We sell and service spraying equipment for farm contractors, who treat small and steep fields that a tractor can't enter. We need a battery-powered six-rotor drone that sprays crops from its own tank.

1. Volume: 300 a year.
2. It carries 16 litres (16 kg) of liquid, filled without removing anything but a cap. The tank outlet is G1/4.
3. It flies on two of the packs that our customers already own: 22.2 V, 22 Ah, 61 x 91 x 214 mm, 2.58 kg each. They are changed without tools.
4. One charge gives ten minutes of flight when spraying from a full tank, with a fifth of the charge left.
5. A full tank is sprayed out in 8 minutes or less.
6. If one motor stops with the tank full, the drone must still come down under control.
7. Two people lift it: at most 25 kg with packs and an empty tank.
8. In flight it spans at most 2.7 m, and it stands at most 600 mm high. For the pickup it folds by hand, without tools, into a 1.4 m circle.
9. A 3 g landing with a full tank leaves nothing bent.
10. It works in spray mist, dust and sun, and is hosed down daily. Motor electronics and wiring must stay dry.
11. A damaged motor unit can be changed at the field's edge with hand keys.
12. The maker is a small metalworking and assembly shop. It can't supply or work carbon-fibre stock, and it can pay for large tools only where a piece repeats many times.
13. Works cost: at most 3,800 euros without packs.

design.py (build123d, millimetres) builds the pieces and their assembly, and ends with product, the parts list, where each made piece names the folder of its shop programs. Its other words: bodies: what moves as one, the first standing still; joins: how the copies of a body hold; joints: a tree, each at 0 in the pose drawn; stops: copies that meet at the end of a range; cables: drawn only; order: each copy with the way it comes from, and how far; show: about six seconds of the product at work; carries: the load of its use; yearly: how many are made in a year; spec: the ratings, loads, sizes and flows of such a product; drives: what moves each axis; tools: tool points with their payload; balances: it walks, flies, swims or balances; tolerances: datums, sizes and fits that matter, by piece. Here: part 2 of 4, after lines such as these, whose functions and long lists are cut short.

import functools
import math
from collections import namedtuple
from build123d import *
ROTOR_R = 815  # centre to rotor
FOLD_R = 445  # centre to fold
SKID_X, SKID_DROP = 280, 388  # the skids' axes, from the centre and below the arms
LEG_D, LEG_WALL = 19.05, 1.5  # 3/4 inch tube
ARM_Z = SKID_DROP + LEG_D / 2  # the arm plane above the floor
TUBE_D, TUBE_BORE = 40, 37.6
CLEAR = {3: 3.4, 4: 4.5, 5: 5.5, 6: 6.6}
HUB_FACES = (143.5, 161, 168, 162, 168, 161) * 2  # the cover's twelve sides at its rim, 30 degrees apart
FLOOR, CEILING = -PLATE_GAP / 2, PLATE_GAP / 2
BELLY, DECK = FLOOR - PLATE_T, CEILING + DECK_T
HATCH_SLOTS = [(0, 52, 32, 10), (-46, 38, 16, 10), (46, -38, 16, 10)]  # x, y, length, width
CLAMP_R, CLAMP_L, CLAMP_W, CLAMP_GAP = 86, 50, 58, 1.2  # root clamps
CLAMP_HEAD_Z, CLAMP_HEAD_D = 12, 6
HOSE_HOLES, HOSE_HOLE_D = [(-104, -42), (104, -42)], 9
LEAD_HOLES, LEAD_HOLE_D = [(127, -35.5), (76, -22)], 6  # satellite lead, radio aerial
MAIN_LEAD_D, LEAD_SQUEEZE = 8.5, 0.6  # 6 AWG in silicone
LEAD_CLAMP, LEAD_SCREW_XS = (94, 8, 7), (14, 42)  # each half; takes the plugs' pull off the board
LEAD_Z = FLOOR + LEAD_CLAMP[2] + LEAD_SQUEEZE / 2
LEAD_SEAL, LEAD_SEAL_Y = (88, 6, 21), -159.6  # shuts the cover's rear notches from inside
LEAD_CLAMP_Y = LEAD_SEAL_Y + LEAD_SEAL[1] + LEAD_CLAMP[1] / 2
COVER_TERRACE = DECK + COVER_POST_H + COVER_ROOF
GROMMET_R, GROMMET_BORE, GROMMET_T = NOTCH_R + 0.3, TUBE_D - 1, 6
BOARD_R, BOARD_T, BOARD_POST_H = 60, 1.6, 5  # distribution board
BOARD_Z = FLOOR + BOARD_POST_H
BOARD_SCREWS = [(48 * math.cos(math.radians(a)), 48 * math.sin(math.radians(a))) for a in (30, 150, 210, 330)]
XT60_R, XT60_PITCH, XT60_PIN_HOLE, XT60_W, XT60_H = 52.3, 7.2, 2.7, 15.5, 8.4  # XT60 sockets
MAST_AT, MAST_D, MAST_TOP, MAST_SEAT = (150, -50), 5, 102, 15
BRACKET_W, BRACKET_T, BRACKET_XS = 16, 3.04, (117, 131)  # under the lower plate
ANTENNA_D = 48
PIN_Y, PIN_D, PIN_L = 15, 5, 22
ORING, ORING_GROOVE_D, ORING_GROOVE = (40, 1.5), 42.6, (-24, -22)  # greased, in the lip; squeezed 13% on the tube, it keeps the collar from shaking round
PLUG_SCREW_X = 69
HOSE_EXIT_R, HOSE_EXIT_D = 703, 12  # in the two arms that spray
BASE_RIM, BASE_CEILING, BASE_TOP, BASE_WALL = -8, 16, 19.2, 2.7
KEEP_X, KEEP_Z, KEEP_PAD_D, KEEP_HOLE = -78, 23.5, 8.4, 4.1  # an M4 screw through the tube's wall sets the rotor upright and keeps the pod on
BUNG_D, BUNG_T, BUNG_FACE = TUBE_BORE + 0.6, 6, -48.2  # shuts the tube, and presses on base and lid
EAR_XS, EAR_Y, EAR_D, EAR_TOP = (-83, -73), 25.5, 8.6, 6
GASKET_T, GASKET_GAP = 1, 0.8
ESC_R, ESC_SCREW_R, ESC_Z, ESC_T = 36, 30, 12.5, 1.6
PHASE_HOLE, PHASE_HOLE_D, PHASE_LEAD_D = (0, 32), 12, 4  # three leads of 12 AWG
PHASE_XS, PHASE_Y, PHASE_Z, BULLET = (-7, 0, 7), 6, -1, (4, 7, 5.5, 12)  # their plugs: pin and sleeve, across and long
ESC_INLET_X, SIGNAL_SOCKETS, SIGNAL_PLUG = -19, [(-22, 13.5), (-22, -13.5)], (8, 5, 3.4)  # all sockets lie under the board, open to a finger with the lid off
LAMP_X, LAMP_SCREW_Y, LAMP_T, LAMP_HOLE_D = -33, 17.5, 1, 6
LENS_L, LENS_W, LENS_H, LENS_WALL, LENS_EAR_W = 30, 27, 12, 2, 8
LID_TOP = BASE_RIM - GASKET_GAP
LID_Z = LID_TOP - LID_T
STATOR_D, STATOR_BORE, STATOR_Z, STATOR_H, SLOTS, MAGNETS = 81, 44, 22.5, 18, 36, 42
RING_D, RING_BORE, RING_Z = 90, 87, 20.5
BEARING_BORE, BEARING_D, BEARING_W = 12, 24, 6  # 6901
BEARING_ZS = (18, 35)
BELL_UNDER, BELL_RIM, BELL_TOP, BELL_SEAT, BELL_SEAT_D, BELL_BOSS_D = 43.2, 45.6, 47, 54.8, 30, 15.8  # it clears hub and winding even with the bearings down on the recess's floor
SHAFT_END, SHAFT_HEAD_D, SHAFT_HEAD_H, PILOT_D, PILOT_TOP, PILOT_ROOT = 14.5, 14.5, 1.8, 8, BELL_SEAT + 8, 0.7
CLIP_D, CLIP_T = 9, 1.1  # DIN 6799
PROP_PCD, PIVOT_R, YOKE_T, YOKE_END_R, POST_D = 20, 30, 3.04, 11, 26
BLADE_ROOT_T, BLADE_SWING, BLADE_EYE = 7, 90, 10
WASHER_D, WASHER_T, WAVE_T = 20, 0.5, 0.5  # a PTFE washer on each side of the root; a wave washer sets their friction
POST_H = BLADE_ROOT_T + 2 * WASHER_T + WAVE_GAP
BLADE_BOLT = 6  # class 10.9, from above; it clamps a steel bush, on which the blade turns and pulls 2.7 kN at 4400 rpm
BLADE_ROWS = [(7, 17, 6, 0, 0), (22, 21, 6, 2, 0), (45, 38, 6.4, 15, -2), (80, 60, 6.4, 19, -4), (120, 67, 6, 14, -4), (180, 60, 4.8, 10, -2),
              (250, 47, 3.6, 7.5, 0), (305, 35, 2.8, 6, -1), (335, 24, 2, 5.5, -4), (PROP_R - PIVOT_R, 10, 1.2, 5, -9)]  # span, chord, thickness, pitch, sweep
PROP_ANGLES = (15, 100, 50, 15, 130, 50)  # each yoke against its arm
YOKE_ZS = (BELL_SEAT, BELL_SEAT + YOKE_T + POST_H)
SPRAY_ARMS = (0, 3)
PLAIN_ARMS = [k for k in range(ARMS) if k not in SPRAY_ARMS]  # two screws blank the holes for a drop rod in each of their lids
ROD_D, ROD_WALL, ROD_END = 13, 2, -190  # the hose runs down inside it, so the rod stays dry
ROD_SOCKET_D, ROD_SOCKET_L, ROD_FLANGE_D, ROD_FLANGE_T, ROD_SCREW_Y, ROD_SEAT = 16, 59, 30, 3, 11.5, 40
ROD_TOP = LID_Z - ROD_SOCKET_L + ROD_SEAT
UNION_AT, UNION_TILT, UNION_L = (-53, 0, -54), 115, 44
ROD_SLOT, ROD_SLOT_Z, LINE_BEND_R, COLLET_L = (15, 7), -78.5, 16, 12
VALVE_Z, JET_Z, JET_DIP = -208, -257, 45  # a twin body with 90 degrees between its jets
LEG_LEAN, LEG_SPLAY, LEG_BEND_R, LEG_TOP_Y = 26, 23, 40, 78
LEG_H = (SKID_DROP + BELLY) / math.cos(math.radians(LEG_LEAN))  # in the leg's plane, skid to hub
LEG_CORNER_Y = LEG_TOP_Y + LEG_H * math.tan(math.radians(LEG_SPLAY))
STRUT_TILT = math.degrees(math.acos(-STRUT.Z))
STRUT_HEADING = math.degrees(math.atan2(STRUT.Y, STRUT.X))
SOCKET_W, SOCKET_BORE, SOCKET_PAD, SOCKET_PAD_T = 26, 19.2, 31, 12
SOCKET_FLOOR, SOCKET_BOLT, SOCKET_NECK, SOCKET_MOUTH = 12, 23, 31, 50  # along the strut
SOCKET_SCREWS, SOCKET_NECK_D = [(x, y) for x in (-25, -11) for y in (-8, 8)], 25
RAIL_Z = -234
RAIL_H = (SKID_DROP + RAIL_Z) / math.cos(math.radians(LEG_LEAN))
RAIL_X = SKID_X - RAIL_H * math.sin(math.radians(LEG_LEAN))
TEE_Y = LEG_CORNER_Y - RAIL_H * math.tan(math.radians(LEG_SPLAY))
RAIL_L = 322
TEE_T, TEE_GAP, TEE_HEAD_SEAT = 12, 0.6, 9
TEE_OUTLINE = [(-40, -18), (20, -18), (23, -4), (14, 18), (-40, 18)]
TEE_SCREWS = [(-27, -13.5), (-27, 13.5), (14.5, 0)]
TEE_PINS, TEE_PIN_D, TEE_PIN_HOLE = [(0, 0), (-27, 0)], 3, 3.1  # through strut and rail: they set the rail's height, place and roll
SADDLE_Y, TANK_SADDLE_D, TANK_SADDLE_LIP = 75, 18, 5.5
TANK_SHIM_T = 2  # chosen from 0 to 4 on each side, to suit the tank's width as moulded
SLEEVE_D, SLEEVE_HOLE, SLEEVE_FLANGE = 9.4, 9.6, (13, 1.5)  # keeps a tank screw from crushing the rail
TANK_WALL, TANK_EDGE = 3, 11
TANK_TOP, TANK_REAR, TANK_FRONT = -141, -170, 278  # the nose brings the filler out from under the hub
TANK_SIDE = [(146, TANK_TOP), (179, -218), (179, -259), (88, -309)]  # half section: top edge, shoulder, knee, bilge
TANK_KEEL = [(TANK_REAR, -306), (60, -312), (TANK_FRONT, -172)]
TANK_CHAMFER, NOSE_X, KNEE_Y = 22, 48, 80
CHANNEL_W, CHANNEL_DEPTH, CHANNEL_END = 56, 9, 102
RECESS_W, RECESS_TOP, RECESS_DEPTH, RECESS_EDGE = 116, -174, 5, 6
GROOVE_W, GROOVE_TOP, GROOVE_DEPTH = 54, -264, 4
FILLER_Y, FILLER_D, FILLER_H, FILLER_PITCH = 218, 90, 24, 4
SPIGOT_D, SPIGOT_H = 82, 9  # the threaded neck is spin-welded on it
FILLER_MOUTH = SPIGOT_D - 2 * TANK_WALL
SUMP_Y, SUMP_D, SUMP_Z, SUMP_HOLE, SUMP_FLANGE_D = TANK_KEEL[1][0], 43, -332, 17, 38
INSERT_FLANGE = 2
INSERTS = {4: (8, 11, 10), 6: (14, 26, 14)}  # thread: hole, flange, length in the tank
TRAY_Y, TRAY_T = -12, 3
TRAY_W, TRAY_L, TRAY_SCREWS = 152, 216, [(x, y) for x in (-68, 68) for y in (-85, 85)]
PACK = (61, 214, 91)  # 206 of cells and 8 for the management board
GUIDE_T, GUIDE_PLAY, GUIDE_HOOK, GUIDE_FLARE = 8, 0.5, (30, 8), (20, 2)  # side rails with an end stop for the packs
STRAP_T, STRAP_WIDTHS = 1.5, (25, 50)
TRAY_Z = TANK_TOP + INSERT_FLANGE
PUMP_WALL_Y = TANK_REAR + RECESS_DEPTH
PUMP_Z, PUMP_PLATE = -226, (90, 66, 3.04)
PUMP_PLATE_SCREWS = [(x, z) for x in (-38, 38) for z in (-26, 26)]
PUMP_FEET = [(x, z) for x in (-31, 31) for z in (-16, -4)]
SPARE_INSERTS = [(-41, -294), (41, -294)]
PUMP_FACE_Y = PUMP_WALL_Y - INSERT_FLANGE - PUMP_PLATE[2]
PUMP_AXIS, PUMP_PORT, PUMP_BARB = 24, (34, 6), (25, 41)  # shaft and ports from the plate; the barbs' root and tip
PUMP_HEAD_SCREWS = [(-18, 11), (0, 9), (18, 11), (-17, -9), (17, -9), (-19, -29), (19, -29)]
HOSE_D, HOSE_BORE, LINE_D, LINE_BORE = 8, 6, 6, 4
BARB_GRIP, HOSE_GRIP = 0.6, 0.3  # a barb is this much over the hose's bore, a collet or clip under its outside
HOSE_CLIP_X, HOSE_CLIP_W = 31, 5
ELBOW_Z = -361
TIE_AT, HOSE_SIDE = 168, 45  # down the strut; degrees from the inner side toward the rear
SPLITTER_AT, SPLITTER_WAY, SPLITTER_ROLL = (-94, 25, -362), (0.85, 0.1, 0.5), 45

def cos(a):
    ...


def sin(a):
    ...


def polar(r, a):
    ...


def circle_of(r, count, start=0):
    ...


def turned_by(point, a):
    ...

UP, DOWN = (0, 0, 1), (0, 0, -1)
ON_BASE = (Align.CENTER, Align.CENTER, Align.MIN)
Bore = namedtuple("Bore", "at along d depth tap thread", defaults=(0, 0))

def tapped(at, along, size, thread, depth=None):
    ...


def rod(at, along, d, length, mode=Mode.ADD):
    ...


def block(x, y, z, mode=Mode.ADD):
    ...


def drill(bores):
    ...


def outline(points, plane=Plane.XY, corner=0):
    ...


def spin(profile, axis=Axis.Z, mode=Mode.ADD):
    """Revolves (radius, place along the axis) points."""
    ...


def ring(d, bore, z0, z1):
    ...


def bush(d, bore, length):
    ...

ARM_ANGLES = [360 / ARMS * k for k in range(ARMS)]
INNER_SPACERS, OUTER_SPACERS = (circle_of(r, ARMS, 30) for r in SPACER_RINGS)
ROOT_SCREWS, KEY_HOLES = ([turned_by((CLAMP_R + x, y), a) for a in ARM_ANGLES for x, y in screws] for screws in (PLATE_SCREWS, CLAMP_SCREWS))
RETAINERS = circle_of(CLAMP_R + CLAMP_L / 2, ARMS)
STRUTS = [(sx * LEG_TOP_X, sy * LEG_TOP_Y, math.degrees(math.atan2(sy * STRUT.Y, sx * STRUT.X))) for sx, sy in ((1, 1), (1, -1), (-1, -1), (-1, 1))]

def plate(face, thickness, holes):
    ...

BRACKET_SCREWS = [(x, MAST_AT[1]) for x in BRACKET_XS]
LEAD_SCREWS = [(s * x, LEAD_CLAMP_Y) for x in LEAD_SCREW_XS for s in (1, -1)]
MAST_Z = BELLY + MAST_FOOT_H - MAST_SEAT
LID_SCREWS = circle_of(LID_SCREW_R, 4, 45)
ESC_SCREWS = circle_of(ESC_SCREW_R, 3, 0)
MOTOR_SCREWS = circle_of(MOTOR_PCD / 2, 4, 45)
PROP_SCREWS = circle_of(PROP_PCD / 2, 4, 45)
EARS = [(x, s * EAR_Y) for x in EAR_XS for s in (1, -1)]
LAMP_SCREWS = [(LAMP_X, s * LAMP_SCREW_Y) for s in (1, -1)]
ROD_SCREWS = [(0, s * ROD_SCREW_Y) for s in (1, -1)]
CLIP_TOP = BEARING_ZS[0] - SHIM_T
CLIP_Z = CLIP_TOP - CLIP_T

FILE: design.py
def make_stator():
    with BuildPart() as part:
        with BuildSketch(Plane.XY.offset(STATOR_Z)):
            Circle(STATOR_D / 2)
            Circle(STATOR_BORE / 2, mode=Mode.SUBTRACT)
            with PolarLocations(STATOR_D / 2, SLOTS):
                Rectangle(3, 1.6, mode=Mode.SUBTRACT)
            Circle(STATOR_D / 2 - 1.5, mode=Mode.SUBTRACT)
            Circle(31)
            Circle(STATOR_BORE / 2, mode=Mode.SUBTRACT)
            with PolarLocations(35, SLOTS, 180 / SLOTS):
                Rectangle(9, 2.6)
        extrude(amount=STATOR_H)
    return part.part


def make_winding():
    with BuildPart() as part:
        spin([(31.1, STATOR_Z - 1), (31.8, STATOR_Z - 1.6), (38.1, STATOR_Z - 1.6), (38.8, STATOR_Z - 1), (38.8, STATOR_Z + STATOR_H + 1),
              (38.1, STATOR_Z + STATOR_H + 1.6), (31.8, STATOR_Z + STATOR_H + 1.6), (31.1, STATOR_Z + STATOR_H + 1)])
        with BuildSketch(Plane.XY.offset(STATOR_Z)):
            with PolarLocations(35, SLOTS, 180 / SLOTS):
                Rectangle(9, 2.6)
        extrude(amount=STATOR_H, mode=Mode.SUBTRACT)
    return part.part


def make_magnet_ring():
    with BuildPart() as part:
        with BuildSketch(Plane.XY.offset(STATOR_Z)):
            with PolarLocations(STATOR_D / 2 + 0.4, MAGNETS):
                Rectangle(3, 5, align=(Align.MIN, Align.CENTER))
        extrude(amount=STATOR_H)
        ring(RING_D, RING_BORE, RING_Z, BELL_RIM)
    return part.part


ESC_INLET = Pos(BOARD_R + ESC_INLET_X, 0, ESC_Z - ESC_T) * Rot(0, 180, 0)  # hangs under the board
SIGNAL_Z = ESC_Z - ESC_T - 2.5


def make_controller():
    under = ESC_Z - ESC_T
    with BuildPart() as part:
        rod((0, 0, under), UP, 2 * ESC_R, ESC_T)
        for a in (35, 180, 300):  # a half bridge under its thermal pad
            with Locations(Rot(0, 0, a) * Pos(28.5, 0, ESC_Z)):
                Box(11, 22, BASE_CEILING - ESC_Z, align=ON_BASE)
        for y in (-14, -25):  # capacitors
            rod((-8, y, under - 4.5), (1, 0, 0), 10, 22)
        block((ESC_INLET_X, ESC_INLET_X + 7.5), (-XT60_W / 2, XT60_W / 2), (under - XT60_H, under))
        extrude(ESC_INLET * xt60_nose(), 7.7)
        block((PHASE_XS[0] - 3.5, PHASE_XS[-1] + 3.5), (PHASE_Y - 8, PHASE_Y), (PHASE_Z - 3, under))
        _, wide, high = SIGNAL_PLUG
        for x, y in SIGNAL_SOCKETS:
            block((x, x + 6), (y - wide / 2 - 0.8, y + wide / 2 + 0.8), (SIGNAL_Z - high / 2 - 0.8, under))
            block((x, x + 4), (y - wide / 2, y + wide / 2), (SIGNAL_Z - high / 2, SIGNAL_Z + high / 2), Mode.SUBTRACT)
        drill([*[Bore((x, y, ESC_Z), DOWN, CLEAR[3], ESC_T) for x, y in ESC_SCREWS], Bore((*PHASE_HOLE, ESC_Z), DOWN, PHASE_HOLE_D + 4, ESC_T),
               *[Bore((x, PHASE_Y, PHASE_Z), (0, -1, 0), BULLET[0] - 0.02, BULLET[1]) for x in PHASE_XS]])
    return part.part


def make_phase_plug():
    pin, pin_l, sleeve, sleeve_l = BULLET
    with BuildPart() as part:
        spin([(0, -pin_l), (pin / 2 - 0.5, -pin_l), (pin / 2, 0.5 - pin_l), (pin / 2, 0), (sleeve / 2, 0), (sleeve / 2, sleeve_l), (0, sleeve_l)])
    return part.part


def make_signal_plug():  # its key and latch are left off
    long, wide, high = SIGNAL_PLUG
    with BuildPart() as part:
        Box(long, wide + 0.04, high + 0.04)
    return part.part


# ---------------------------------------------------------------- propeller
def make_yoke():
    with BuildSketch() as shape:
        SlotCenterToCenter(2 * PIVOT_R, 2 * YOKE_END_R)
        Circle(POST_D / 2 + 0.5)
        fillet([v for v in shape.vertices() if abs(abs(v.Y) - YOKE_END_R) < 0.01 and abs(v.X) < PIVOT_R - 1], 10)
    return plate(shape.sketch, YOKE_T, {CLEAR[3]: PROP_SCREWS, PILOT_D + 0.2: [(0, 0)], BLADE_BOLT + 0.2: [(s * PIVOT_R, 0) for s in (1, -1)]})


POST_BORES = [Bore((x, y, POST_H), DOWN, CLEAR[3], POST_H + 2) for x, y in PROP_SCREWS]


def make_prop_post():
    with BuildPart() as part:
        ring(POST_D, PILOT_D, 0, POST_H)
        drill(POST_BORES)
    return part.part


BLADE_BUSH = (BLADE_EYE - 0.1, BLADE_BOLT + 0.1, POST_H)


def make_blade_bush():
    return bush(*BLADE_BUSH)


def make_prop_cap():
    with BuildSketch() as shape:
        Circle(BELL_SEAT_D / 2)
    return plate(shape.sketch, YOKE_T, {CLEAR[3]: PROP_SCREWS})


def blade(hand):
    """hand 1 turns anticlockwise, seen from above. The root's two shoulders stop on the post."""
    def aerofoil(x, chord, thickness, pitch, sweep):
        def point(t):
            y, z = turned_by((chord / 2 * cos(t), thickness / 2 * sin(t) * (1 + 0.35 * cos(t) * winged) + 0.03 * chord * sin(t) ** 2 * winged), pitch)
            return x, hand * (y + sweep), z

        winged = x > 30
        return Face(Wire([Edge.make_spline([point(start + 30 * k) for k in range(7)], parameters=list(range(7))) for start in (0, 180)]))

    shoulder_x, shoulder_r = 6, 4
    shoulder_y = PIVOT_R - math.sqrt((POST_D / 2 + shoulder_r) ** 2 - shoulder_x ** 2)
    with BuildPart() as part:
        add(Solid.make_loft([aerofoil(*row).outer_wire() for row in BLADE_ROWS]))
        with BuildSketch():
            Circle(YOKE_END_R)
            with Locations((shoulder_x, 0)):
                SlotCenterToCenter(2 * shoulder_y, 2 * shoulder_r, rotation=90)
        extrude(amount=BLADE_ROOT_T / 2, both=True)
        Hole(BLADE_EYE / 2)
    return part.part


def make_cw_blade():
    return blade(-1)


def make_ccw_blade():
    return blade(1)


# ================================================================ drop rods and nozzles
ROD_SOCKET_OUTSIDE = [(ROD_SOCKET_D / 2 - 0.4, -ROD_SOCKET_L), (ROD_SOCKET_D / 2, 0.4 - ROD_SOCKET_L), (ROD_SOCKET_D / 2, -ROD_FLANGE_T),
                      (ROD_FLANGE_D / 2 - 0.5, -ROD_FLANGE_T), (ROD_FLANGE_D / 2, 0.5 - ROD_FLANGE_T), (ROD_FLANGE_D / 2, 0)]
ROD_SOCKET_BORE = 13.1  # a 33/64 inch drill leaves the bond line
ROD_SOCKET_BORES = [Bore((x, y, 0), DOWN, CLEAR[3], ROD_FLANGE_T + 2) for x, y in ROD_SCREWS]


def make_rod_socket():
    with BuildPart() as part:
        spin([(0, -ROD_SOCKET_L), *ROD_SOCKET_OUTSIDE, (0, 0)])
        drill([Bore((0, 0, -ROD_SOCKET_L), UP, ROD_SOCKET_BORE, ROD_SEAT), *ROD_SOCKET_BORES])
    return part.part


def make_drop_rod():
    with BuildPart() as part:
        ring(ROD_D, ROD_D - 2 * ROD_WALL, ROD_END, ROD_TOP)
        with BuildSketch(Plane.YZ.offset(-ROD_D)):
            with Locations((0, ROD_SLOT_Z)):
                SlotOverall(*ROD_SLOT, rotation=90)
        extrude(amount=ROD_D, mode=Mode.SUBTRACT)
    return part.part


JET_STUB, JET_D, TIP_KEY, TIP_FLANGE_T, TIP_D = 24, 13, (9, 7, 3), 2, 10
JETS = [Pos(0, 0, JET_Z) * Rot(s * (90 + JET_DIP), 0, 0) * Pos(0, 0, JET_STUB) for s in (1, -1)]  # on each stub's end
JET_THREAD = 7
NOZZLE_SCREW = (-10.5, -4, ROD_END + 12)


def make_nozzle_body():
    with BuildPart() as part:
        spin([(0, ROD_END + 18), (8, ROD_END + 18), (8, ROD_END + 2), (9.5, ROD_END), (9.5, ROD_END - 5), (8.5, ROD_END - 7), (8.5, -225), (12, -227), (12, -246),
              (7.5, -249), (7.5, JET_Z - 5), (0, JET_Z - 8)])
        block((-13.5, -6), (-4, 4), (ROD_END + 8.5, ROD_END + 15.5))
        with BuildSketch(Plane.XY.offset(-242)):  # wings of the bayonet nut
            with PolarLocations(12, 6):
                Circle(3)
        extrude(amount=11)
        rod((0, 0, VALVE_Z), (-1, 0, 0), 21, 12)  # anti-drip valve
        rod((-11, 0, VALVE_Z), (-1, 0, 0), 27, 16)
        with BuildSketch(Plane.YZ.offset(-25)):
            with Locations(*[(y, VALVE_Z + z) for y, z in circle_of(13.5, 8)]):
                Circle(2.5)
        extrude(amount=12)
        rod((-26, 0, VALVE_Z), (-1, 0, 0), 17, 13)
        for jet in JETS:
            rod(jet.position, -jet.z_axis.direction, JET_D, JET_STUB)
        rod((0, 0, ROD_END), UP, ROD_D, 18, Mode.SUBTRACT)
        block((-14, 0), (-0.5, 0.5), (ROD_END + 5, ROD_END + 18), Mode.SUBTRACT)
        drill([Bore(NOZZLE_SCREW, (0, 1, 0), CLEAR[3], 4), Bore(NOZZLE_SCREW, (0, 1, 0), 3, 8)])
        drill([Bore((0, 0, ROD_END), DOWN, LINE_D - HOSE_GRIP, COLLET_L), Bore((0, 0, ROD_END), DOWN, 4.6, ROD_END - JET_Z + 2)])
        for jet in JETS:
            rod(jet.position, -jet.z_axis.direction, 4, JET_STUB, Mode.SUBTRACT)
            with Locations(jet):
                Box(*TIP_KEY, align=(Align.CENTER, Align.CENTER, Align.MAX), mode=Mode.SUBTRACT)
    return part.part


def make_nozzle_tip():
    """Its key holds the fan across the line of flight, however far the cap is turned."""
    long, wide, deep = TIP_KEY
    with BuildPart() as part:
        spin([(0, 0), (JET_D / 2 - 0.2, 0), (JET_D / 2 - 0.2, TIP_FLANGE_T), (TIP_D / 2, TIP_FLANGE_T), (TIP_D / 2, 12), (TIP_D / 2 - 1, 13), (0, 13)])
        Box(long - 0.1, wide - 0.1, deep - 0.5, align=(Align.CENTER, Align.CENTER, Align.MAX))
        spin([(0, -deep), (2, -deep), (2, 8), (0.6, 10), (0.6, 13), (0, 13)], mode=Mode.SUBTRACT)
        extrude(outline([(0, 10.5), (1.2, 13.5), (-1.2, 13.5)], Plane.YZ), TIP_D, both=True, mode=Mode.SUBTRACT)
    return part.part


def make_nozzle_cap():
    r, mouth = JET_D / 2, TIP_D / 2 + 0.1
    with BuildPart() as part:
        spin([(r, -JET_THREAD), (12, -JET_THREAD), (13.5, 2 - JET_THREAD), (13.5, 4), (11, 8), (mouth, 8), (mouth, TIP_FLANGE_T), (r, TIP_FLANGE_T)])
        with BuildSketch(Plane.XY.offset(2 - JET_THREAD)):
            with PolarLocations(13.5, 6):
                Circle(2.8)
        extrude(amount=9)
    return part.part


# ================================================================ legs; a leg's plane is y-z, its skid on the y axis
def strut_point(side, s):
    """On a strut, s down from the hub's underside."""
    return 0, side * (LEG_TOP_Y + s * sin(LEG_SPLAY)), LEG_H - s * cos(LEG_SPLAY)


def strut_plane(s):
    """Across the strut in a socket's coordinates, looking down the strut."""
    way = Vector(sin(STRUT_TILT), 0, -cos(STRUT_TILT))
    return Plane(origin=way * s, x_dir=(0, 1, 0), z_dir=way)


def leg_bores():
    """The cross bolts lie level, the tees' pins square to the leg's plane."""
    ways = [(Rot(0, LEG_LEAN, 0) * Pos(*polar(1, 90 + side * STRUT_HEADING))).position for side in (1, -1)]
    bolts = [Bore(tuple(Vector(strut_point(side, SOCKET_BOLT)) - way * LEG_D / 2), tuple(way), CLEAR[4], LEG_D + 2) for side, way in zip((1, -1), ways)]
    return bolts + [Bore((LEG_D / 2, side * TEE_Y, RAIL_H), (-1, 0, 0), TEE_PIN_D, LEG_D + 2) for side in (1, -1)]


def make_leg():
    with BuildPart() as part:
        with BuildLine() as path:
            FilletPolyline(strut_point(-1, SOCKET_FLOOR), (0, -LEG_CORNER_Y, 0), (0, LEG_CORNER_Y, 0), strut_point(1, SOCKET_FLOOR), radius=LEG_BEND_R)
        with BuildSketch(Plane(origin=path.line @ 0, z_dir=path.line % 0)):
            Circle(LEG_D / 2)
            Circle(LEG_D / 2 - LEG_WALL, mode=Mode.SUBTRACT)
        sweep()
        drill(leg_bores())
    return part.part


def socket_side():
    def on_strut(s, aside):
        return s * sin(STRUT_TILT) + aside * cos(STRUT_TILT), aside * sin(STRUT_TILT) - s * cos(STRUT_TILT)

    half = SOCKET_W / 2
    with BuildSketch() as shape:
        add(outline([(-SOCKET_PAD, 0), (half / cos(STRUT_TILT), 0), on_strut(SOCKET_MOUTH, half), on_strut(SOCKET_MOUTH, -half), on_strut(SOCKET_NECK - 8, -half),
                     (-SOCKET_PAD, -SOCKET_PAD_T)]))
        fillet(shape.vertices().sort_by_distance((*on_strut(SOCKET_NECK - 8, -half), 0))[0], 8)
        fillet(shape.vertices().sort_by_distance((-SOCKET_PAD, -SOCKET_PAD_T, 0))[0], 4)
    return shape.sketch


SOCKET_BOLT_AT = strut_plane(SOCKET_BOLT).origin
SOCKET_BORES = [tapped((x, y, 0), DOWN, 4, 8.5) for x, y in SOCKET_SCREWS]


def make_leg_socket():
    with BuildPart() as part:
        extrude(Plane.XZ * socket_side(), SOCKET_W / 2, both=True)
        with BuildSketch(strut_plane(SOCKET_NECK)):
            Circle(SOCKET_W)
            Circle(SOCKET_NECK_D / 2, mode=Mode.SUBTRACT)
        extrude(amount=SOCKET_MOUTH, mode=Mode.SUBTRACT)
        with BuildSketch(strut_plane(SOCKET_FLOOR)):
            Circle(SOCKET_BORE / 2)
        extrude(amount=SOCKET_MOUTH, mode=Mode.SUBTRACT)
        drill([*SOCKET_BORES, Bore(SOCKET_BOLT_AT + (0, SOCKET_W / 2, 0), (0, -1, 0), CLEAR[4], SOCKET_W)])
    return part.part


RAIL_BORES = [Bore((LEG_D / 2, s * SADDLE_Y, 0), (-1, 0, 0), SLEEVE_HOLE, LEG_D + 3) for s in (1, -1)]
RAIL_BORES += [Bore((LEG_D / 2 * cos(LEG_LEAN), s * (TEE_Y + TEE_PINS[1][0]), LEG_D / 2 * sin(LEG_LEAN)), (-cos(LEG_LEAN), 0, -sin(LEG_LEAN)), TEE_PIN_D, LEG_D + 2)
               for s in (1, -1)]


def make_rail():
    with BuildPart() as part:
        with BuildSketch(Plane.XZ):
            Circle(LEG_D / 2)
            Circle(LEG_D / 2 - LEG_WALL, mode=Mode.SUBTRACT)
        extrude(amount=RAIL_L / 2, both=True)
        drill(RAIL_BORES)
    return part.part


def tee_half(side):
    """The rail leaves toward -x, the strut rises toward +y. The half above (1) takes the heads, the one below (-1) the threads."""
    strut = Vector(-sin(LEG_SPLAY), cos(LEG_SPLAY), 0)
    with BuildPart() as part:
        extrude(outline(TEE_OUTLINE, Plane.XY.offset(side * TEE_GAP / 2), 4), side * (TEE_T - TEE_GAP / 2))
        rod(strut * -40, strut, LEG_D, 80, Mode.SUBTRACT)
        rod((0, 0, 0), (-1, 0, 0), LEG_D, 60, Mode.SUBTRACT)
        for x, y in TEE_SCREWS:
            drill([Bore((x, y, TEE_T), DOWN, CLEAR[3], TEE_T),
                   Bore((x, y, TEE_T), DOWN, 6.35, TEE_T - TEE_HEAD_SEAT)] if side > 0 else [tapped((x, y, 0), DOWN, 3, TEE_T, TEE_T)])
        drill([Bore((x, y, 0), (0, 0, side), TEE_PIN_HOLE, TEE_T) for x, y in TEE_PINS])
    return part.part


def make_tee_cap():
    return tee_half(1)


def make_tee_body():
    return tee_half(-1)


TANK_SADDLE_L = RAIL_X - TANK_SIDE[1][0] - INSERT_FLANGE - TANK_SHIM_T  # from the rail's axis


SLEEVE_TOP = LEG_D / 2 + SLEEVE_FLANGE[1]
SLEEVE_OUTSIDE = [(SLEEVE_D / 2 - 0.4, -TANK_SADDLE_L), (SLEEVE_D / 2, 0.4 - TANK_SADDLE_L), (SLEEVE_D / 2, LEG_D / 2), (SLEEVE_FLANGE[0] / 2, LEG_D / 2),
                  (SLEEVE_FLANGE[0] / 2, SLEEVE_TOP)]
SLEEVE_BORE = CLEAR[6]


def make_rail_sleeve():
    with BuildPart() as part:
        spin([(SLEEVE_BORE / 2, -TANK_SADDLE_L), *SLEEVE_OUTSIDE, (SLEEVE_BORE / 2, SLEEVE_TOP)])
    return part.part


def make_tank_saddle():
    with BuildPart() as part:
        ring(TANK_SADDLE_D, SLEEVE_HOLE, -TANK_SADDLE_L, -TANK_SADDLE_LIP)
        rod((-LEG_D, 0, 0), (1, 0, 0), LEG_D, 2 * LEG_D, Mode.SUBTRACT)
    return part.part


def make_tank_shim():
    with BuildSketch() as shape:
        with Locations((0, 4)):
            RectangleRounded(TANK_SADDLE_D, TANK_SADDLE_D + 8, 4)
        with Locations((0, -TANK_SADDLE_D / 2)):
            SlotCenterToCenter(TANK_SADDLE_D, CLEAR[6], rotation=90, mode=Mode.SUBTRACT)
    return plate(shape.sketch, TANK_SHIM_T, {})


# ================================================================ tank
def rounded_hull(faces, edge, inset):
    """The convex body behind (point, outward normal) faces, with round edges."""
    with BuildPart() as part:
        Box(1000, 1000, 1000)
        for point, normal in faces:
            way = Vector(normal).normalized()
            split(bisect_by=Plane(origin=Vector(point) - way * edge, z_dir=way), keep=Keep.BOTTOM)
        offset(amount=edge - inset, kind=Kind.ARC)
    return part.part


def both_sides(faces):
    return [((s * p[0], p[1], p[2]), (s * n[0], n[1], n[2])) for p, n in faces for s in (1, -1)]


@functools.cache
def tank_body(wall, neck):
    """The tank's outside, or with its wall the room in it."""
    top, shoulder, knee, bilge = TANK_SIDE
    rear, low, front = TANK_KEEL
    rise, slant = (front[1] - low[1]) / (front[0] - low[0]), (knee[1] - bilge[1]) / (knee[0] - bilge[0])
    flank = (shoulder[0] - top[0]) / (top[1] - shoulder[1])
    faces = [((0, 0, TANK_TOP), UP), ((0, TANK_REAR, 0), (0, -1, 0)), ((0, TANK_FRONT, 0), (0, 1, 0)),
             ((0, *low), (0, (low[1] - rear[1]) / (low[0] - rear[0]), -1)), ((0, *low), (0, rise, -1))]
    faces += both_sides([((top[0], 0, top[1]), (1, 0, flank)), ((knee[0], 0, 0), (1, 0, 0)), ((knee[0], 0, knee[1]), (slant, 0, -1)),
                         ((knee[0], KNEE_Y, knee[1]), (slant, rise, -1)),
                         ((top[0] - TANK_CHAMFER, TANK_REAR, top[1]), (1, -1, flank)), ((NOSE_X, TANK_FRONT, top[1]), (1, 1, flank))])
    floor = TANK_TOP - CHANNEL_DEPTH
    channel = [((0, 0, floor), DOWN), ((0, 0, TANK_TOP + 30), UP), ((0, TANK_REAR - 30, 0), (0, -1, 0)), ((0, CHANNEL_END - 6, floor), (0, 1, -0.5)),
               *both_sides([((CHANNEL_W / 2, 0, floor), (1, 0, -0.5))])]
    recesses = [[((0, y, 0), (0, 1, 0)), ((0, TANK_REAR - 30, 0), (0, -1, 0)), ((0, y, z - 2), (0, 0.6, 1)), ((0, 0, SUMP_Z), DOWN),
                 *both_sides([((width / 2 - 2, y, 0), (1, 0.6, 0))])]
                for width, y, z in ((RECESS_W, PUMP_WALL_Y, RECESS_TOP), (GROOVE_W, PUMP_WALL_Y + GROOVE_DEPTH, GROOVE_TOP))]
    sump_r, neck_r = SUMP_D / 2 - wall, SPIGOT_D / 2 - wall
    with BuildPart() as part:
        add(rounded_hull(faces, TANK_EDGE, wall))
        for hollow in (channel, *recesses):
            add(rounded_hull(hollow, 3, -wall), mode=Mode.SUBTRACT)
            fillet(part.edges(Select.NEW).sort_by_distance((100, -300, 0)), RECESS_EDGE - wall)
        revolve(outline([(0, low[1] + 32), (sump_r + 13, low[1] + 32), (sump_r + 10, low[1] + 5 + wall / 2), (sump_r + 0.5, low[1] - 5 + wall / 2),
                         (sump_r, SUMP_Z + wall / 2 + 2), (sump_r - 2 + wall / 2, SUMP_Z + wall), (0, SUMP_Z + wall)],
                        Plane.XZ.offset(-SUMP_Y)), Axis((0, SUMP_Y, 0), UP))
        revolve(outline([(0, TANK_TOP - 5), (neck_r + 3 + wall / 2, TANK_TOP - 5), (neck_r + 3 + wall / 2, TANK_TOP - wall), (neck_r, TANK_TOP + 3 - wall / 2),
                         (neck_r, TANK_TOP + neck), (0, TANK_TOP + neck)],
                        Plane.XZ.offset(-FILLER_Y)), Axis((0, FILLER_Y, 0), UP))
    return part.part


M4_SEATS = ([((x, TRAY_Y + y, TANK_TOP), DOWN) for x, y in TRAY_SCREWS] + [((x, PUMP_WALL_Y, PUMP_Z + z), (0, 1, 0)) for x, z in PUMP_PLATE_SCREWS]
            + [((x, PUMP_WALL_Y, z), (0, 1, 0)) for x, z in SPARE_INSERTS])
M6_SEATS = [((sx * TANK_SIDE[1][0], sy * SADDLE_Y, RAIL_Z), (-sx, 0, 0)) for sx in (1, -1) for sy in (1, -1)]
TANK_BORES = ([Bore(*seat, INSERTS[4][0], 2 * TANK_WALL) for seat in M4_SEATS] + [Bore(*seat, INSERTS[6][0], 2 * TANK_WALL + 1) for seat in M6_SEATS]
              + [Bore((0, SUMP_Y, SUMP_Z), UP, SUMP_HOLE, 4 * TANK_WALL)])


def make_tank():
    with BuildPart() as part:
        add(tank_body(0, SPIGOT_H))
        add(tank_body(TANK_WALL, SPIGOT_H + 1), mode=Mode.SUBTRACT)
        drill(TANK_BORES)
    return part.part


def tank_insert(size):
    hole, flange, length = INSERTS[size]
    with BuildPart() as part:
        spin([(size / 2, INSERT_FLANGE), (flange / 2, INSERT_FLANGE), (flange / 2, 0), (hole / 2, 0), (hole / 2, 0.5 - length), (hole / 2 - 0.5, -length), (0, -length),
              (0, 1.5 - length), (size / 2, 1.5 - length)])
    return part.part


G14, G14_PITCH = 13.157, 1.337  # G1/4 pipe thread


def make_sump_bush():
    with BuildPart() as part:
        spin([(G14 / 2, -INSERT_FLANGE), (SUMP_FLANGE_D / 2, -INSERT_FLANGE), (SUMP_FLANGE_D / 2, 0), (SUMP_HOLE / 2, 0), (SUMP_HOLE / 2, 6), (G14 / 2, 6)])
    return part.part


def make_elbow():
    face = SUMP_Z - INSERT_FLANGE - ELBOW_Z
    with BuildPart() as part:
        spin([(0, -9), (7, -9), (9, -7), (9, face - 6), (G14 / 2, face - 6), (G14 / 2, face + 7), (0, face + 7)])
        with BuildSketch(Plane.XY.offset(face - 6)):
            RegularPolygon(8.5, 6, major_radius=False)
        extrude(amount=6)
        rod((0, 0, 0), (1, 0, 0), 16, 23)
        rod((23, 0, 0), (1, 0, 0), 11, 2)
        rod((25, 0, 0), (1, 0, 0), 15, 2)
        drill([Bore((0, 0, face + 7), DOWN, 7, face + 10), Bore((0, 0, 0), (1, 0, 0), HOSE_BORE, 27), Bore((12, 0, 0), (1, 0, 0), HOSE_D - HOSE_GRIP, 15)])
    return part.part


def make_splitter():
    """The 8 mm hose comes in along +z."""
    with BuildPart() as part:
        spin([(0, 0), (7.5, 0), (7.5, 2), (5.5, 2), (5.5, 4), (8, 4), (8, 20), (6, 24), (0, 24)])
        for s in (1, -1):
            rod((0, 0, 22), (s * sin(30), 0, cos(30)), 13, 24)
        drill([Bore((0, 0, 0), UP, HOSE_D - HOSE_GRIP, 14), Bore((0, 0, 0), UP, 5, 24), *[Bore((0, 0, 22), (s * sin(30), 0, cos(30)), 4, 24) for s in (1, -1)],
               *[Bore((s * 12 * sin(30), 0, 22 + 12 * cos(30)), (s * sin(30), 0, cos(30)), LINE_D, 12) for s in (1, -1)]])
    return part.part


def make_union():
    end, collet = UNION_L / 2, (LINE_D - HOSE_GRIP) / 2
    half = [(4.5, 3), (6, 5), (6, end - 4), (4.5, end - 3), (5.5, end - 2), (5.5, end), (collet, end)]
    with BuildPart() as part:
        spin(half + [(r, -z) for r, z in half[::-1]])
    return part.part


def make_filler_neck():
    r = FILLER_D / 2
    with BuildPart() as part:
        spin([(FILLER_MOUTH / 2, SPIGOT_H), (SPIGOT_D / 2, SPIGOT_H), (SPIGOT_D / 2, 3), (r + 3, 3), (r + 3, 5), (r - 1.5, 6), (r - 1.5, 7), (r, 8), (r, FILLER_H),
              (FILLER_MOUTH / 2, FILLER_H)])
    return part.part


def make_filler_cap():
    r = FILLER_D / 2
    with BuildPart() as part:
        spin([(1, 2), (r, 2), (r, -15), (r + 4, -15), (r + 4, 3), (r + 1, 6), (13, 6), (12, 11), (1, 11)])
        with BuildSketch(Plane.XY.offset(-15)):
            with PolarLocations(r + 4, 12):
                Circle(3)
        extrude(amount=16)
    return part.part


def make_strainer():
    r = FILLER_MOUTH / 2 - 0.5
    with BuildPart() as part:
        spin([(FILLER_D / 2 - 1, 0), (FILLER_D / 2 - 1, 2), (r - 1.5, 2), (r - 7.5, -58.5), (0, -58.5), (0, -60), (r - 6, -60), (r, 0)])
        with Locations((0, 0, -60)), PolarLocations(18, 6):
            Cylinder(6, 6, mode=Mode.SUBTRACT)
    return part.part


def make_battery_plate():
    with BuildSketch() as shape:
        RectangleRounded(TRAY_W, TRAY_L, 8)
        for s in (1, -1):
            with Locations((s * (PACK[0] + 2), 0)):
                SlotOverall(STRAP_WIDTHS[0] + 8, 4, rotation=90, mode=Mode.SUBTRACT)
            with Locations(*[(s * 30, 20 * k) for k in range(-4, 5)]):
                SlotOverall(46, 8, rotation=s * 25, mode=Mode.SUBTRACT)
    return plate(shape.sketch, TRAY_T, {CLEAR[4]: TRAY_SCREWS})


GUIDE_BORES = [Bore((x, y, GUIDE_T), DOWN, CLEAR[4], GUIDE_T + 2) for x, y in TRAY_SCREWS if x > 0]


def pack_guide_outline():
    """The right one; turned over it is the left. It flares at the rear, steps back for the strap and hooks round the pack's front."""
    inside, outside, end, strap = PACK[0] + GUIDE_PLAY, TRAY_W / 2, PACK[1] / 2, STRAP_WIDTHS[0] / 2 + 5
    (tip, hook), (flare_l, flare) = GUIDE_HOOK, GUIDE_FLARE
    corners = [(inside + flare, -end), (outside, -end), (outside, end + hook), (tip, end + hook), (tip, end), (inside, end), (inside, strap), (inside + 4, strap),
               (inside + 4, -strap), (inside, -strap), (inside, flare_l - end)]
    return outline(corners, corner=1.5)


def make_pack_guide():
    with BuildPart() as part:
        extrude(pack_guide_outline(), GUIDE_T)
        drill(GUIDE_BORES)
    return part.part

def make_pack():
    with BuildPart() as part:
        Box(*PACK, align=ON_BASE)
        fillet(part.edges().filter_by(Axis.Y), 3)
    return part.part


def strap(length, low, high, width):
    """A closed loop of hook-and-loop webbing in the x-z plane."""
    with BuildPart() as part:
        with BuildSketch(Plane.XZ):
            with Locations((0, (low + high) / 2)):
                RectangleRounded(length + 2 * STRAP_T, high - low + 2 * STRAP_T, STRAP_T)
                Rectangle(length, high - low, mode=Mode.SUBTRACT)
        extrude(amount=width / 2, both=True)
    return part.part


def make_cross_strap():
    return strap(2 * PACK[0], 0, TRAY_T + PACK[2], STRAP_WIDTHS[0])


def make_long_strap():
    return strap(TRAY_L, -STRAP_T, TRAY_T + PACK[2] + STRAP_T, STRAP_WIDTHS[1])


# ---------------------------------------------------------------- pump; x across, y up, z out from its plate
PUMP_PLATE_BORES = [tapped((x, y, PUMP_PLATE[2]), DOWN, 3, 4.5, 5) for x, y in PUMP_FEET]
PUMP_HEAD = 47


def pump_plate_outline():
    with BuildSketch() as shape:
        RectangleRounded(*PUMP_PLATE[:2], 2)
        with Locations(*PUMP_PLATE_SCREWS):
            Circle(CLEAR[4] / 2, mode=Mode.SUBTRACT)
    return shape.sketch


def make_pump_plate():
    with BuildPart() as part:
        extrude(pump_plate_outline(), PUMP_PLATE[2])
        drill(PUMP_PLATE_BORES)
    return part.part


def make_pump():
    out, high = PUMP_PORT
    with BuildPart() as part:
        with BuildSketch():
            with Locations((0, -0.5)):
                RectangleRounded(2 * PUMP_BARB[0], 67, 5)
        extrude(amount=PUMP_HEAD)
        with BuildSketch():
            with Locations((0, -10)):
                RectangleRounded(72, 21, 3)
        extrude(amount=3)
        rod((0, -30, PUMP_AXIS), (0, -1, 0), 45, 23)  # motor
        rod((0, 30, PUMP_AXIS), (0, 1, 0), 30, 6)  # upper bearing
        with BuildSketch(Plane.XY.offset(PUMP_HEAD)):  # valve chambers
            with Locations((0, -19)):
                SlotOverall(30, 15)
            with Locations((-8.5, -5), (8.5, -5)):
                SlotOverall(28, 8, rotation=90)
        extrude(amount=3)
        for s in (1, -1):
            rod((0, high, out), (s, 0, 0), HOSE_BORE + BARB_GRIP, PUMP_BARB[1])
        drill([Bore((-PUMP_BARB[1], high, out), (1, 0, 0), 4.5, 2 * PUMP_BARB[1]), *[Bore((x, y, 3), DOWN, CLEAR[3], 3) for x, y in PUMP_FEET],
               *[Bore((x, y, PUMP_HEAD), DOWN, 3, 9) for x, y in PUMP_HEAD_SCREWS],
               Bore((0, -53, PUMP_AXIS), (0, 1, 0), 6.1, 87), Bore((0, -48, PUMP_AXIS), (0, 1, 0), 25, 26), Bore((0, -19, PUMP_AXIS), (0, 1, 0), 19, 12)])
    return part.part


def make_pump_rotor():
    with BuildPart() as part:
        rod((0, -50.9, 0), (0, 1, 0), 6, 84.8)
        rod((0, -47, 0), (0, 1, 0), 24, 24)
        rod((1, -16, 0), (0, 1, 0), 16, 6)  # eccentric with its bearing
    return part.part


def hose(points, ways, straights):
    """A smooth run through the points, with a straight end in or on each fitting."""
    a, b = (Vector(w).normalized() for w in ways)
    with BuildPart() as part:
        with BuildLine() as path:
            Line(Vector(points[0]) - a * straights[0], points[0])
            Spline(*points, tangents=(a, b), tangent_scalars=(1, 1))
            Line(points[-1], Vector(points[-1]) + b * straights[1])
        with BuildSketch(Plane(origin=path.line @ 0, z_dir=a)):
            Circle(HOSE_D / 2)
            Circle(HOSE_BORE / 2, mode=Mode.SUBTRACT)
        sweep()
    return part.part


PORT_Y, PORT_Z = PUMP_FACE_Y - PUMP_PORT[0], PUMP_Z + PUMP_PORT[1]


def make_suction_hose():
    return hose([(PUMP_BARB[1] + 1, PORT_Y, PORT_Z), (86, -201, -237), (120, -180, -280), (119, -105, -327), (84, 5, -357), (28, SUMP_Y, ELBOW_Z)],
                [(1, 0, 0), (-1, 0, 0)], (15, 16))


def make_pressure_hose():
    start = Vector(SPLITTER_AT) - Vector(SPLITTER_WAY).normalized()
    return hose([(-PUMP_BARB[1] - 1, PORT_Y, PORT_Z), (-96, -202, -231), (-143, -185, -266), (-165, -125, -315), (-157, -45, -352), (-124, 12, -368), tuple(start)],
                [(-1, 0, 0), SPLITTER_WAY], (15, 15))


def make_nozzle_hose():
    """From the union through the rod's slot and down into the nozzle body's collet."""
    along = Vector(sin(UNION_TILT), 0, cos(UNION_TILT))
    start, knee = (Vector(UNION_AT) + along * s for s in (UNION_L / 2 - 14.5, -UNION_AT[0] / along.X))
    with BuildPart() as part:
        with BuildLine():
            FilletPolyline(start, knee, (0, 0, ROD_END - COLLET_L), radius=LINE_BEND_R)
        with BuildSketch(Plane(origin=start, z_dir=along)):
            Circle(LINE_D / 2)
            Circle(LINE_BORE / 2, mode=Mode.SUBTRACT)
        sweep()
    return part.part


def make_hose_clip():
    bore = HOSE_D - HOSE_GRIP
    with BuildPart() as part:
        with BuildSketch():
            for grow, mode in ((0.5, Mode.ADD), (0, Mode.SUBTRACT)):
                Circle(bore / 2 + grow, mode=mode)
                with Locations((0, bore / 2 + 1.5)):  # the ear
                    RectangleRounded(3 + 2 * grow, 1 + 2 * grow, 0.4 + grow, mode=mode)
                    Rectangle(0.4 + 2 * grow, 2, align=(Align.CENTER, Align.MAX), mode=mode)
        extrude(amount=HOSE_CLIP_W / 2, both=True)
    return part.part


# ================================================================ other bought pieces
HEADS = {"cap": {3: (5.5, 3, 2.5), 4: (7, 4, 3)}, "button": {3: (5.7, 1.65, 2), 4: (7.6, 2.2, 2.5), 5: (9.5, 2.75, 3), 6: (10.5, 3.3, 4)}}  # across, high, key
STANDARDS = {"cap": "ISO4762", "button": "ISO7380"}
SCREWS = {  # every screw that goes into a tapped hole is set with thread locker
    "Spacer screw": ("button", 3, 10), "Board screw": ("button", 3, 14), "Lower plate screw": ("button", 4, 10), "Upper plate screw": ("button", 4, 10),
    "Clamp screw": ("cap", 3, 20), "Retaining screw": ("button", 3, 8), "Access plate screw": ("button", 3, 10), "Cover screw": ("button", 3, 6),
    "Lead clamp screw": ("button", 3, 25), "Bracket screw": ("button", 3, 6), "Mast screw": ("button", 3, 10), "Socket screw": ("button", 4, 10),
    "Leg bolt": ("cap", 4, 35), "Tee screw": ("cap", 3, 20), "Tank screw": ("button", 6, 45), "Battery plate screw": ("button", 4, 20),
    "Pump plate screw": ("button", 4, 12), "Pump screw": ("cap", 3, 6), "Pump head screw": ("button", 3, 8), "Fork screw": ("button", 3, 5),
    "Tongue screw": ("button", 3, 5), "Pod screw": ("cap", 3, 20), "Motor screw": ("button", 4, 12), "Controller screw": ("button", 3, 8),
    "Lid screw": ("button", 3, 10), "Lens screw": ("button", 3, 8), "Rod screw": ("button", 3, 8), "Nozzle screw": ("cap", 3, 8),
    "Prop screw": ("button", 3, 25), "Blade bolt": ("button", BLADE_BOLT, 22), "Pod keeper": ("button", 4, 6), "Blanking screw": ("button", 3, 5)}


@functools.cache
def screw(kind, size, length):
    across, high, key = HEADS[kind][size]
    r = across / 2
    head = [(r, high - 0.1 * size), (r - 0.1 * size, high)] if kind == "cap" else [(r, 0.15 * high), (0.85 * r, 0.55 * high), (0.5 * r, high)]
    with BuildPart() as part:
        spin([(0, -length), (0.38 * size, -length), (size / 2, 0.12 * size - length), (size / 2, 0), (r, 0), *head, (0, high)])
        with BuildSketch(Plane.XY.offset(high)):
            RegularPolygon(key / 2, 6, major_radius=False)
        extrude(amount=-0.55 * high, mode=Mode.SUBTRACT)
    return part.part


def hexagon_nut(size, flats, high, collar=0):
    with BuildPart() as part:
        with BuildSketch():
            RegularPolygon(flats / 2, 6, major_radius=False)
        extrude(amount=high)
        if collar:
            rod((0, 0, high), UP, flats - 0.5, collar)
        Hole(size / 2)
    return part.part


def standoff(high, stud, thread):
    """M3, with a stud below z = 0 and a thread in the top."""
    with BuildPart() as part:
        with BuildSketch():
            RegularPolygon(2.75, 6, major_radius=False)
        extrude(amount=high)
        rod((0, 0, 0), DOWN, 3, stud)
        rod((0, 0, high), DOWN, 3, thread, Mode.SUBTRACT)
    return part.part


def make_clip():
    with BuildPart() as part:
        with BuildSketch():
            Circle(9.25)
            Circle(CLIP_D / 2, mode=Mode.SUBTRACT)
            Polygon((0, 3.8), (-10, 4.6), (-10, -4.6), (0, -3.8), align=None, mode=Mode.SUBTRACT)
        extrude(amount=CLIP_T)
    return part.part


def make_hinge_pin():
    with BuildPart() as part:
        rod((0, 0, 0), UP, PIN_D, PIN_L)
        chamfer(part.edges().filter_by(GeomType.CIRCLE), 0.5)
    return part.part


def xt60_nose(tight=0):
    """Plus is the square side (+y), minus the bevelled one."""
    half, low, high = 6.9 - tight, 0.8 + tight, XT60_H - 0.8 - tight
    return outline([(half, low), (half, high), (1.5 - half, high), (-half, high - 1.5), (-half, low + 1.5), (1.5 - half, low)], Plane.YZ.offset(BOARD_R))


def make_motor_socket():
    with BuildPart() as part:
        block((XT60_R - 1.8, BOARD_R), (-XT60_W / 2, XT60_W / 2), (0, XT60_H))
        extrude(xt60_nose(), 7.7)
    return part.part


def make_motor_plug():
    with BuildPart() as part:
        block((BOARD_R, BOARD_R + 16), (-XT60_W / 2, XT60_W / 2), (0, XT60_H))
        extrude(xt60_nose(0.02), 7.7, mode=Mode.SUBTRACT)
    return part.part


PLUG_SIZE, POLE_PITCH = (34, 17, 54), 16


def make_battery_plug():
    """Both halves, mated; two cut corners key them, and each pole is drawn as a way for its lead"""
    wide, thick, long = (v / 2 for v in PLUG_SIZE)
    section = [(-wide, -thick), (wide - 4, -thick), (wide, 4 - thick), (wide, thick - 4), (wide - 4, thick), (-wide, thick)]
    with BuildPart() as part:
        extrude(outline(section, corner=2), long, both=True)
        for y in (-thick, thick - 0.6):  # the seam and the finger grips
            for z in (0, -long + 6, -long + 10, long - 10, long - 6):
                block((-wide, wide), (y, y + 0.6), (z - 0.6, z + 0.6), Mode.SUBTRACT)
        drill([Bore((s * POLE_PITCH / 2, 0, long), DOWN, MAIN_LEAD_D, 2 * long) for s in (1, -1)])
    return part.part


AVIONICS = {"Flight controller": (0, (46, 72, 16)), "Power module": (-46, (28, 45, 12)), "Receiver": (46, (26, 44, 12))}  # x and sizes
PAD = (22, 36, 2)


def cased(size):
    with BuildPart() as part:
        with BuildSketch():
            RectangleRounded(*size[:2], 3)
        extrude(amount=size[2])
        chamfer(part.edges().group_by(Axis.Z)[-1], 1)
    return part.part


def make_pad():
    with BuildPart() as part:
        Box(*PAD, align=ON_BASE)
    return part.part


def make_antenna():
    r = ANTENNA_D / 2
    with BuildPart() as part:
        spin([(MAST_D / 2 + 0.05, -6), (14, -6), (16, 2), (r - 1, 3), (r, 5), (r, 7), (r - 4, 11), (0, 12), (0, 0), (MAST_D / 2 + 0.05, 0)])
    return part.part


def make_hose_tie():
    """Round a strut, with its tail toward +x."""
    with BuildPart() as part:
        with BuildSketch():
            for grow, mode in ((1, Mode.ADD), (0, Mode.SUBTRACT)):
                Circle(LEG_D / 2 + grow, mode=mode)
                with Locations((LEG_D / 2, 0)):
                    SlotCenterToCenter(LINE_D + 0.4, LINE_D + 0.4 + 2 * grow, mode=mode)
            with Locations((LEG_D / 2 + LINE_D + 4.5, 0)):
                Rectangle(7.5, 4)
        extrude(amount=2, both=True)
    return part.part


# ================================================================ where the copies lie
HUB = Pos(0, 0, ARM_Z)
FLIP = Rot(180, 0, 0)
ALONG_X, ACROSS_ARM = Rot(0, 90, 0), Plane.YZ.location
ROOTS = [HUB * Rot(0, 0, a) for a in ARM_ANGLES]
FOLDS = [root * Pos(FOLD_R, 0, 0) for root in ROOTS]
PODS = [root * Pos(ROTOR_R, 0, 0) for root in ROOTS]
PROPS = [pod * Rot(0, 0, a) for pod, a in zip(PODS, PROP_ANGLES)]
PIVOTS = [prop * Rot(0, 0, a) * Pos(PIVOT_R, 0, BELL_SEAT + YOKE_T) for prop in PROPS for a in (0, 180)]  # on the lower yoke
SPRAYS = [PODS[k] for k in SPRAY_ARMS]
SIDES = [HUB, HUB * Rot(0, 0, 180)]
LEGS = [side * Pos(SKID_X, 0, -SKID_DROP) * Rot(0, -LEG_LEAN, 0) for side in SIDES]
SOCKETS = [HUB * Pos(x, y, BELLY) * Rot(0, 0, a) for x, y, a in STRUTS]
TEES = [leg * Plane(origin=(0, s * TEE_Y, RAIL_H), x_dir=(0, s, 0), z_dir=(s, 0, 0)).location for leg in LEGS for s in (1, -1)]
SADDLES = [side * Pos(RAIL_X, s * SADDLE_Y, RAIL_Z) * ALONG_X * Rot(0, 0, 90) for side in SIDES for s in (1, -1)]
TRAY = HUB * Pos(0, TRAY_Y, 0)
PUMP = HUB * Pos(0, PUMP_FACE_Y, PUMP_Z) * Rot(90, 0, 0)
SPLITTER = HUB * Plane(origin=SPLITTER_AT, z_dir=SPLITTER_WAY, x_dir=Vector(0, 1, 0).cross(Vector(SPLITTER_WAY))).location * Rot(0, 0, SPLITTER_ROLL)
UNIONS = [pod * Pos(UNION_AT) * Rot(0, UNION_TILT, 0) for pod in SPRAYS]
BATTERY_PLUGS = [HUB * Plane(origin=middle, x_dir=Vector(0, -1, 0).cross(Vector(heading)), z_dir=heading).location  # z runs on toward the pack
                 for middle, heading in (((-52, -184, -80), (-0.2, 0.3, -0.93)), ((4, -192, -72), (-0.8, 0.15, -0.58)))]
BOARD_TOP = BOARD_Z + BOARD_T
PACK_Z = TRAY_Z + TRAY_T


def at(frames, points, z=0, turn=Location()):
    return [frame * Pos(x, y, z) * turn for frame in frames for x, y in points]


def lifted(frames, *heights, turn=Location()):
    return [frame * Pos(0, 0, z) * turn for frame in frames for z in heights]


def facing(point, way):
    return HUB * Plane(origin=point, z_dir=way).location


def beside_strut(i, s):
    """On a rear strut, with z up the strut and x toward its hose."""
    side = (-1, 1)[i]
    toward = (-cos(HOSE_SIDE), side * sin(HOSE_SIDE) * cos(LEG_SPLAY), sin(HOSE_SIDE) * sin(LEG_SPLAY))
    return LEGS[i] * Plane(origin=strut_point(side, s), x_dir=toward, z_dir=(0, -side * sin(LEG_SPLAY), cos(LEG_SPLAY))).location


def plug_screws(x):
    return [fold * turn * Pos(x, 0, TUBE_D / 2) for fold in FOLDS for turn in (Location(), FLIP)]


PLACES = {
    "Lower plate": lifted([HUB], BELLY), "Upper plate": lifted([HUB], CEILING), "Access plate": lifted([HUB], CEILING), "Cover": [HUB],
    "Spacer": at([HUB], INNER_SPACERS + OUTER_SPACERS, FLOOR), "Spacer screw": at([HUB], INNER_SPACERS + OUTER_SPACERS, BELLY, FLIP),
    "Access plate screw": at([HUB], INNER_SPACERS, DECK), "Cover post": at([HUB], OUTER_SPACERS, DECK), "Cover screw": at([HUB], OUTER_SPACERS, COVER_TERRACE),
    "Lower clamp": at(ROOTS, [(CLAMP_R, 0)], 0, FLIP), "Upper clamp": at(ROOTS, [(CLAMP_R, 0)]),
    "Lower plate screw": at([HUB], ROOT_SCREWS, BELLY, FLIP), "Upper plate screw": at([HUB], ROOT_SCREWS, DECK),
    "Clamp screw": at([HUB], KEY_HOLES, CLAMP_HEAD_Z), "Retaining screw": at([HUB], RETAINERS, DECK),
    "Grommet": [root * Pos(HUB_FACES[2 * k] - GROMMET_T - 0.5, 0, 0) * ACROSS_ARM for k, root in enumerate(ROOTS)],
    "Distribution board": lifted([HUB], BOARD_Z), "Board post": at([HUB], BOARD_SCREWS, FLOOR), "Board nut": at([HUB], BOARD_SCREWS, BELLY, FLIP),
    "Board screw": at([HUB], BOARD_SCREWS, BOARD_TOP), "Motor socket": lifted(ROOTS, BOARD_TOP), "Motor plug": lifted(ROOTS, BOARD_TOP),
    "Pad": at([HUB], [(x, 0) for x, _ in AVIONICS.values()], DECK), **{name: at([HUB], [(x, 0)], DECK + PAD[2]) for name, (x, _) in AVIONICS.items()},
    "Lead clamp": [HUB * Pos(0, LEAD_CLAMP_Y + s * LEAD_CLAMP[1] / 2, LEAD_Z) * Rot(s * 90, 0, 0) for s in (-1, 1)],
    "Lead clamp screw": at([HUB], LEAD_SCREWS, BELLY, FLIP), "Lead clamp nut": at([HUB], LEAD_SCREWS, 2 * LEAD_Z - FLOOR),
    "Lead seal": at([HUB], [(0, LEAD_SEAL_Y + LEAD_SEAL[1])], FLOOR, Rot(90, 0, 0)),
    "Hose grommet": at([HUB], HOSE_HOLES, BELLY), "Lead grommet": at([HUB], LEAD_HOLES, BELLY),
    "Long grommet": at([HUB], [HATCH_SLOTS[0][:2]], CEILING), "Oval grommet": at([HUB], [slot[:2] for slot in HATCH_SLOTS[1:]], CEILING),
    "Mast bracket": at([HUB], [MAST_AT], BELLY - BRACKET_T), "Bracket screw": at([HUB], BRACKET_SCREWS, FLOOR),
    "Mast foot": at([HUB], [MAST_AT], BELLY), "Mast screw": at([HUB], [MAST_AT], BELLY - BRACKET_T, FLIP), "Mast": at([HUB], [MAST_AT], MAST_Z),
    "Antenna": at([HUB], [MAST_AT], MAST_TOP),
    "Inner tube": FOLDS, "Fork": FOLDS, "Fork screw": plug_screws(-PLUG_SCREW_X), "Hinge pin": at(FOLDS, [(0, PIN_Y)], -PIN_L / 2),
    "Outer tube": [fold for k, fold in enumerate(FOLDS) if k not in SPRAY_ARMS], "Spray tube": [FOLDS[k] for k in SPRAY_ARMS],
    "Exit grommet": at([ROOTS[k] for k in SPRAY_ARMS], [(HOSE_EXIT_R, 0)]), "Bung": at(PODS, [(BUNG_FACE - BUNG_T, 0)], 0, ACROSS_ARM),
    "Tongue": FOLDS, "Tongue screw": plug_screws(PLUG_SCREW_X), "Collar": FOLDS,
    "Collar ring": at(FOLDS, [(sum(ORING_GROOVE) / 2, 0)], 0, ALONG_X), "Phase grommet": at(PODS, [PHASE_HOLE], BASE_CEILING),
    "Motor base": PODS, "Pod cap": PODS, "Pod screw": at(PODS, EARS, EAR_TOP), "Base lid": PODS, "Lid screw": at(PODS, LID_SCREWS, LID_Z, FLIP),
    "Pod keeper": at(PODS, [(KEEP_X, 0)], KEEP_Z), "Lid gasket": lifted(PODS, (BASE_RIM + LID_TOP - GASKET_T) / 2), "Pod plug": [pod * ESC_INLET for pod in PODS],
    "Phase plug": at(PODS, [(x, PHASE_Y) for x in PHASE_XS], PHASE_Z, Rot(-90, 0, 0)), "Signal plug": at(PODS, SIGNAL_SOCKETS, SIGNAL_Z),
    "Controller": PODS, "Controller screw": at(PODS, ESC_SCREWS, ESC_Z - ESC_T, FLIP), "Blanking screw": at([PODS[k] for k in PLAIN_ARMS], ROD_SCREWS, LID_Z, FLIP),
    "Lamp board": at(PODS, [(LAMP_X, 0)], LID_Z, FLIP), "Lens": at(PODS, [(LAMP_X, 0)], LID_Z - LAMP_T, FLIP),
    "Lens screw": at(PODS, LAMP_SCREWS, LID_Z - LAMP_T - LENS_WALL, FLIP),
    "Stator hub": PODS, "Motor screw": at(PODS, MOTOR_SCREWS, BASE_CEILING, FLIP), "Stator": PODS, "Winding": PODS,
    "Bearing outer ring": lifted(PODS, *BEARING_ZS), "Bearing inner ring": lifted(PROPS, *BEARING_ZS), "Bearing spacer": lifted(PODS, BEARING_ZS[0] + BEARING_W),
    "Inner spacer": lifted(PROPS, BEARING_ZS[0] + BEARING_W),
    "Bell": PROPS, "Magnet ring": PROPS, "Motor shaft": PROPS, "Shaft shim": lifted(PROPS, CLIP_TOP), "Shaft clip": lifted(PROPS, CLIP_Z),
    "Yoke": lifted(PROPS, *YOKE_ZS), "Prop post": lifted(PROPS, BELL_SEAT + YOKE_T), "Prop cap": lifted(PROPS, YOKE_ZS[1] + YOKE_T),
    "Prop screw": at(PROPS, PROP_SCREWS, YOKE_ZS[1] + 2 * YOKE_T),
    **{name: lifted([p for k, p in enumerate(PIVOTS) if k // 2 % 2 == odd], WASHER_T + BLADE_ROOT_T / 2) for odd, name in enumerate(("CW blade", "CCW blade"))},
    "Blade washer": lifted(PIVOTS, 0, WASHER_T + BLADE_ROOT_T), "Wave washer": lifted(PIVOTS, POST_H - WAVE_T), "Blade bush": PIVOTS,
    "Blade bolt": lifted(PIVOTS, POST_H + YOKE_T), "Blade nut": lifted(PIVOTS, -YOKE_T, turn=FLIP),
    "Rod socket": lifted(SPRAYS, LID_Z), "Rod screw": at(SPRAYS, ROD_SCREWS, LID_Z - ROD_FLANGE_T, FLIP), "Drop rod": SPRAYS,
    "Nozzle tip": [pod * jet for pod in SPRAYS for jet in JETS], "Nozzle hose": SPRAYS, "Union": UNIONS, "Nozzle body": SPRAYS,
    "Nozzle screw": [pod * Pos(NOZZLE_SCREW) * Rot(90, 0, 0) for pod in SPRAYS], "Nozzle cap": [pod * jet for pod in SPRAYS for jet in JETS],
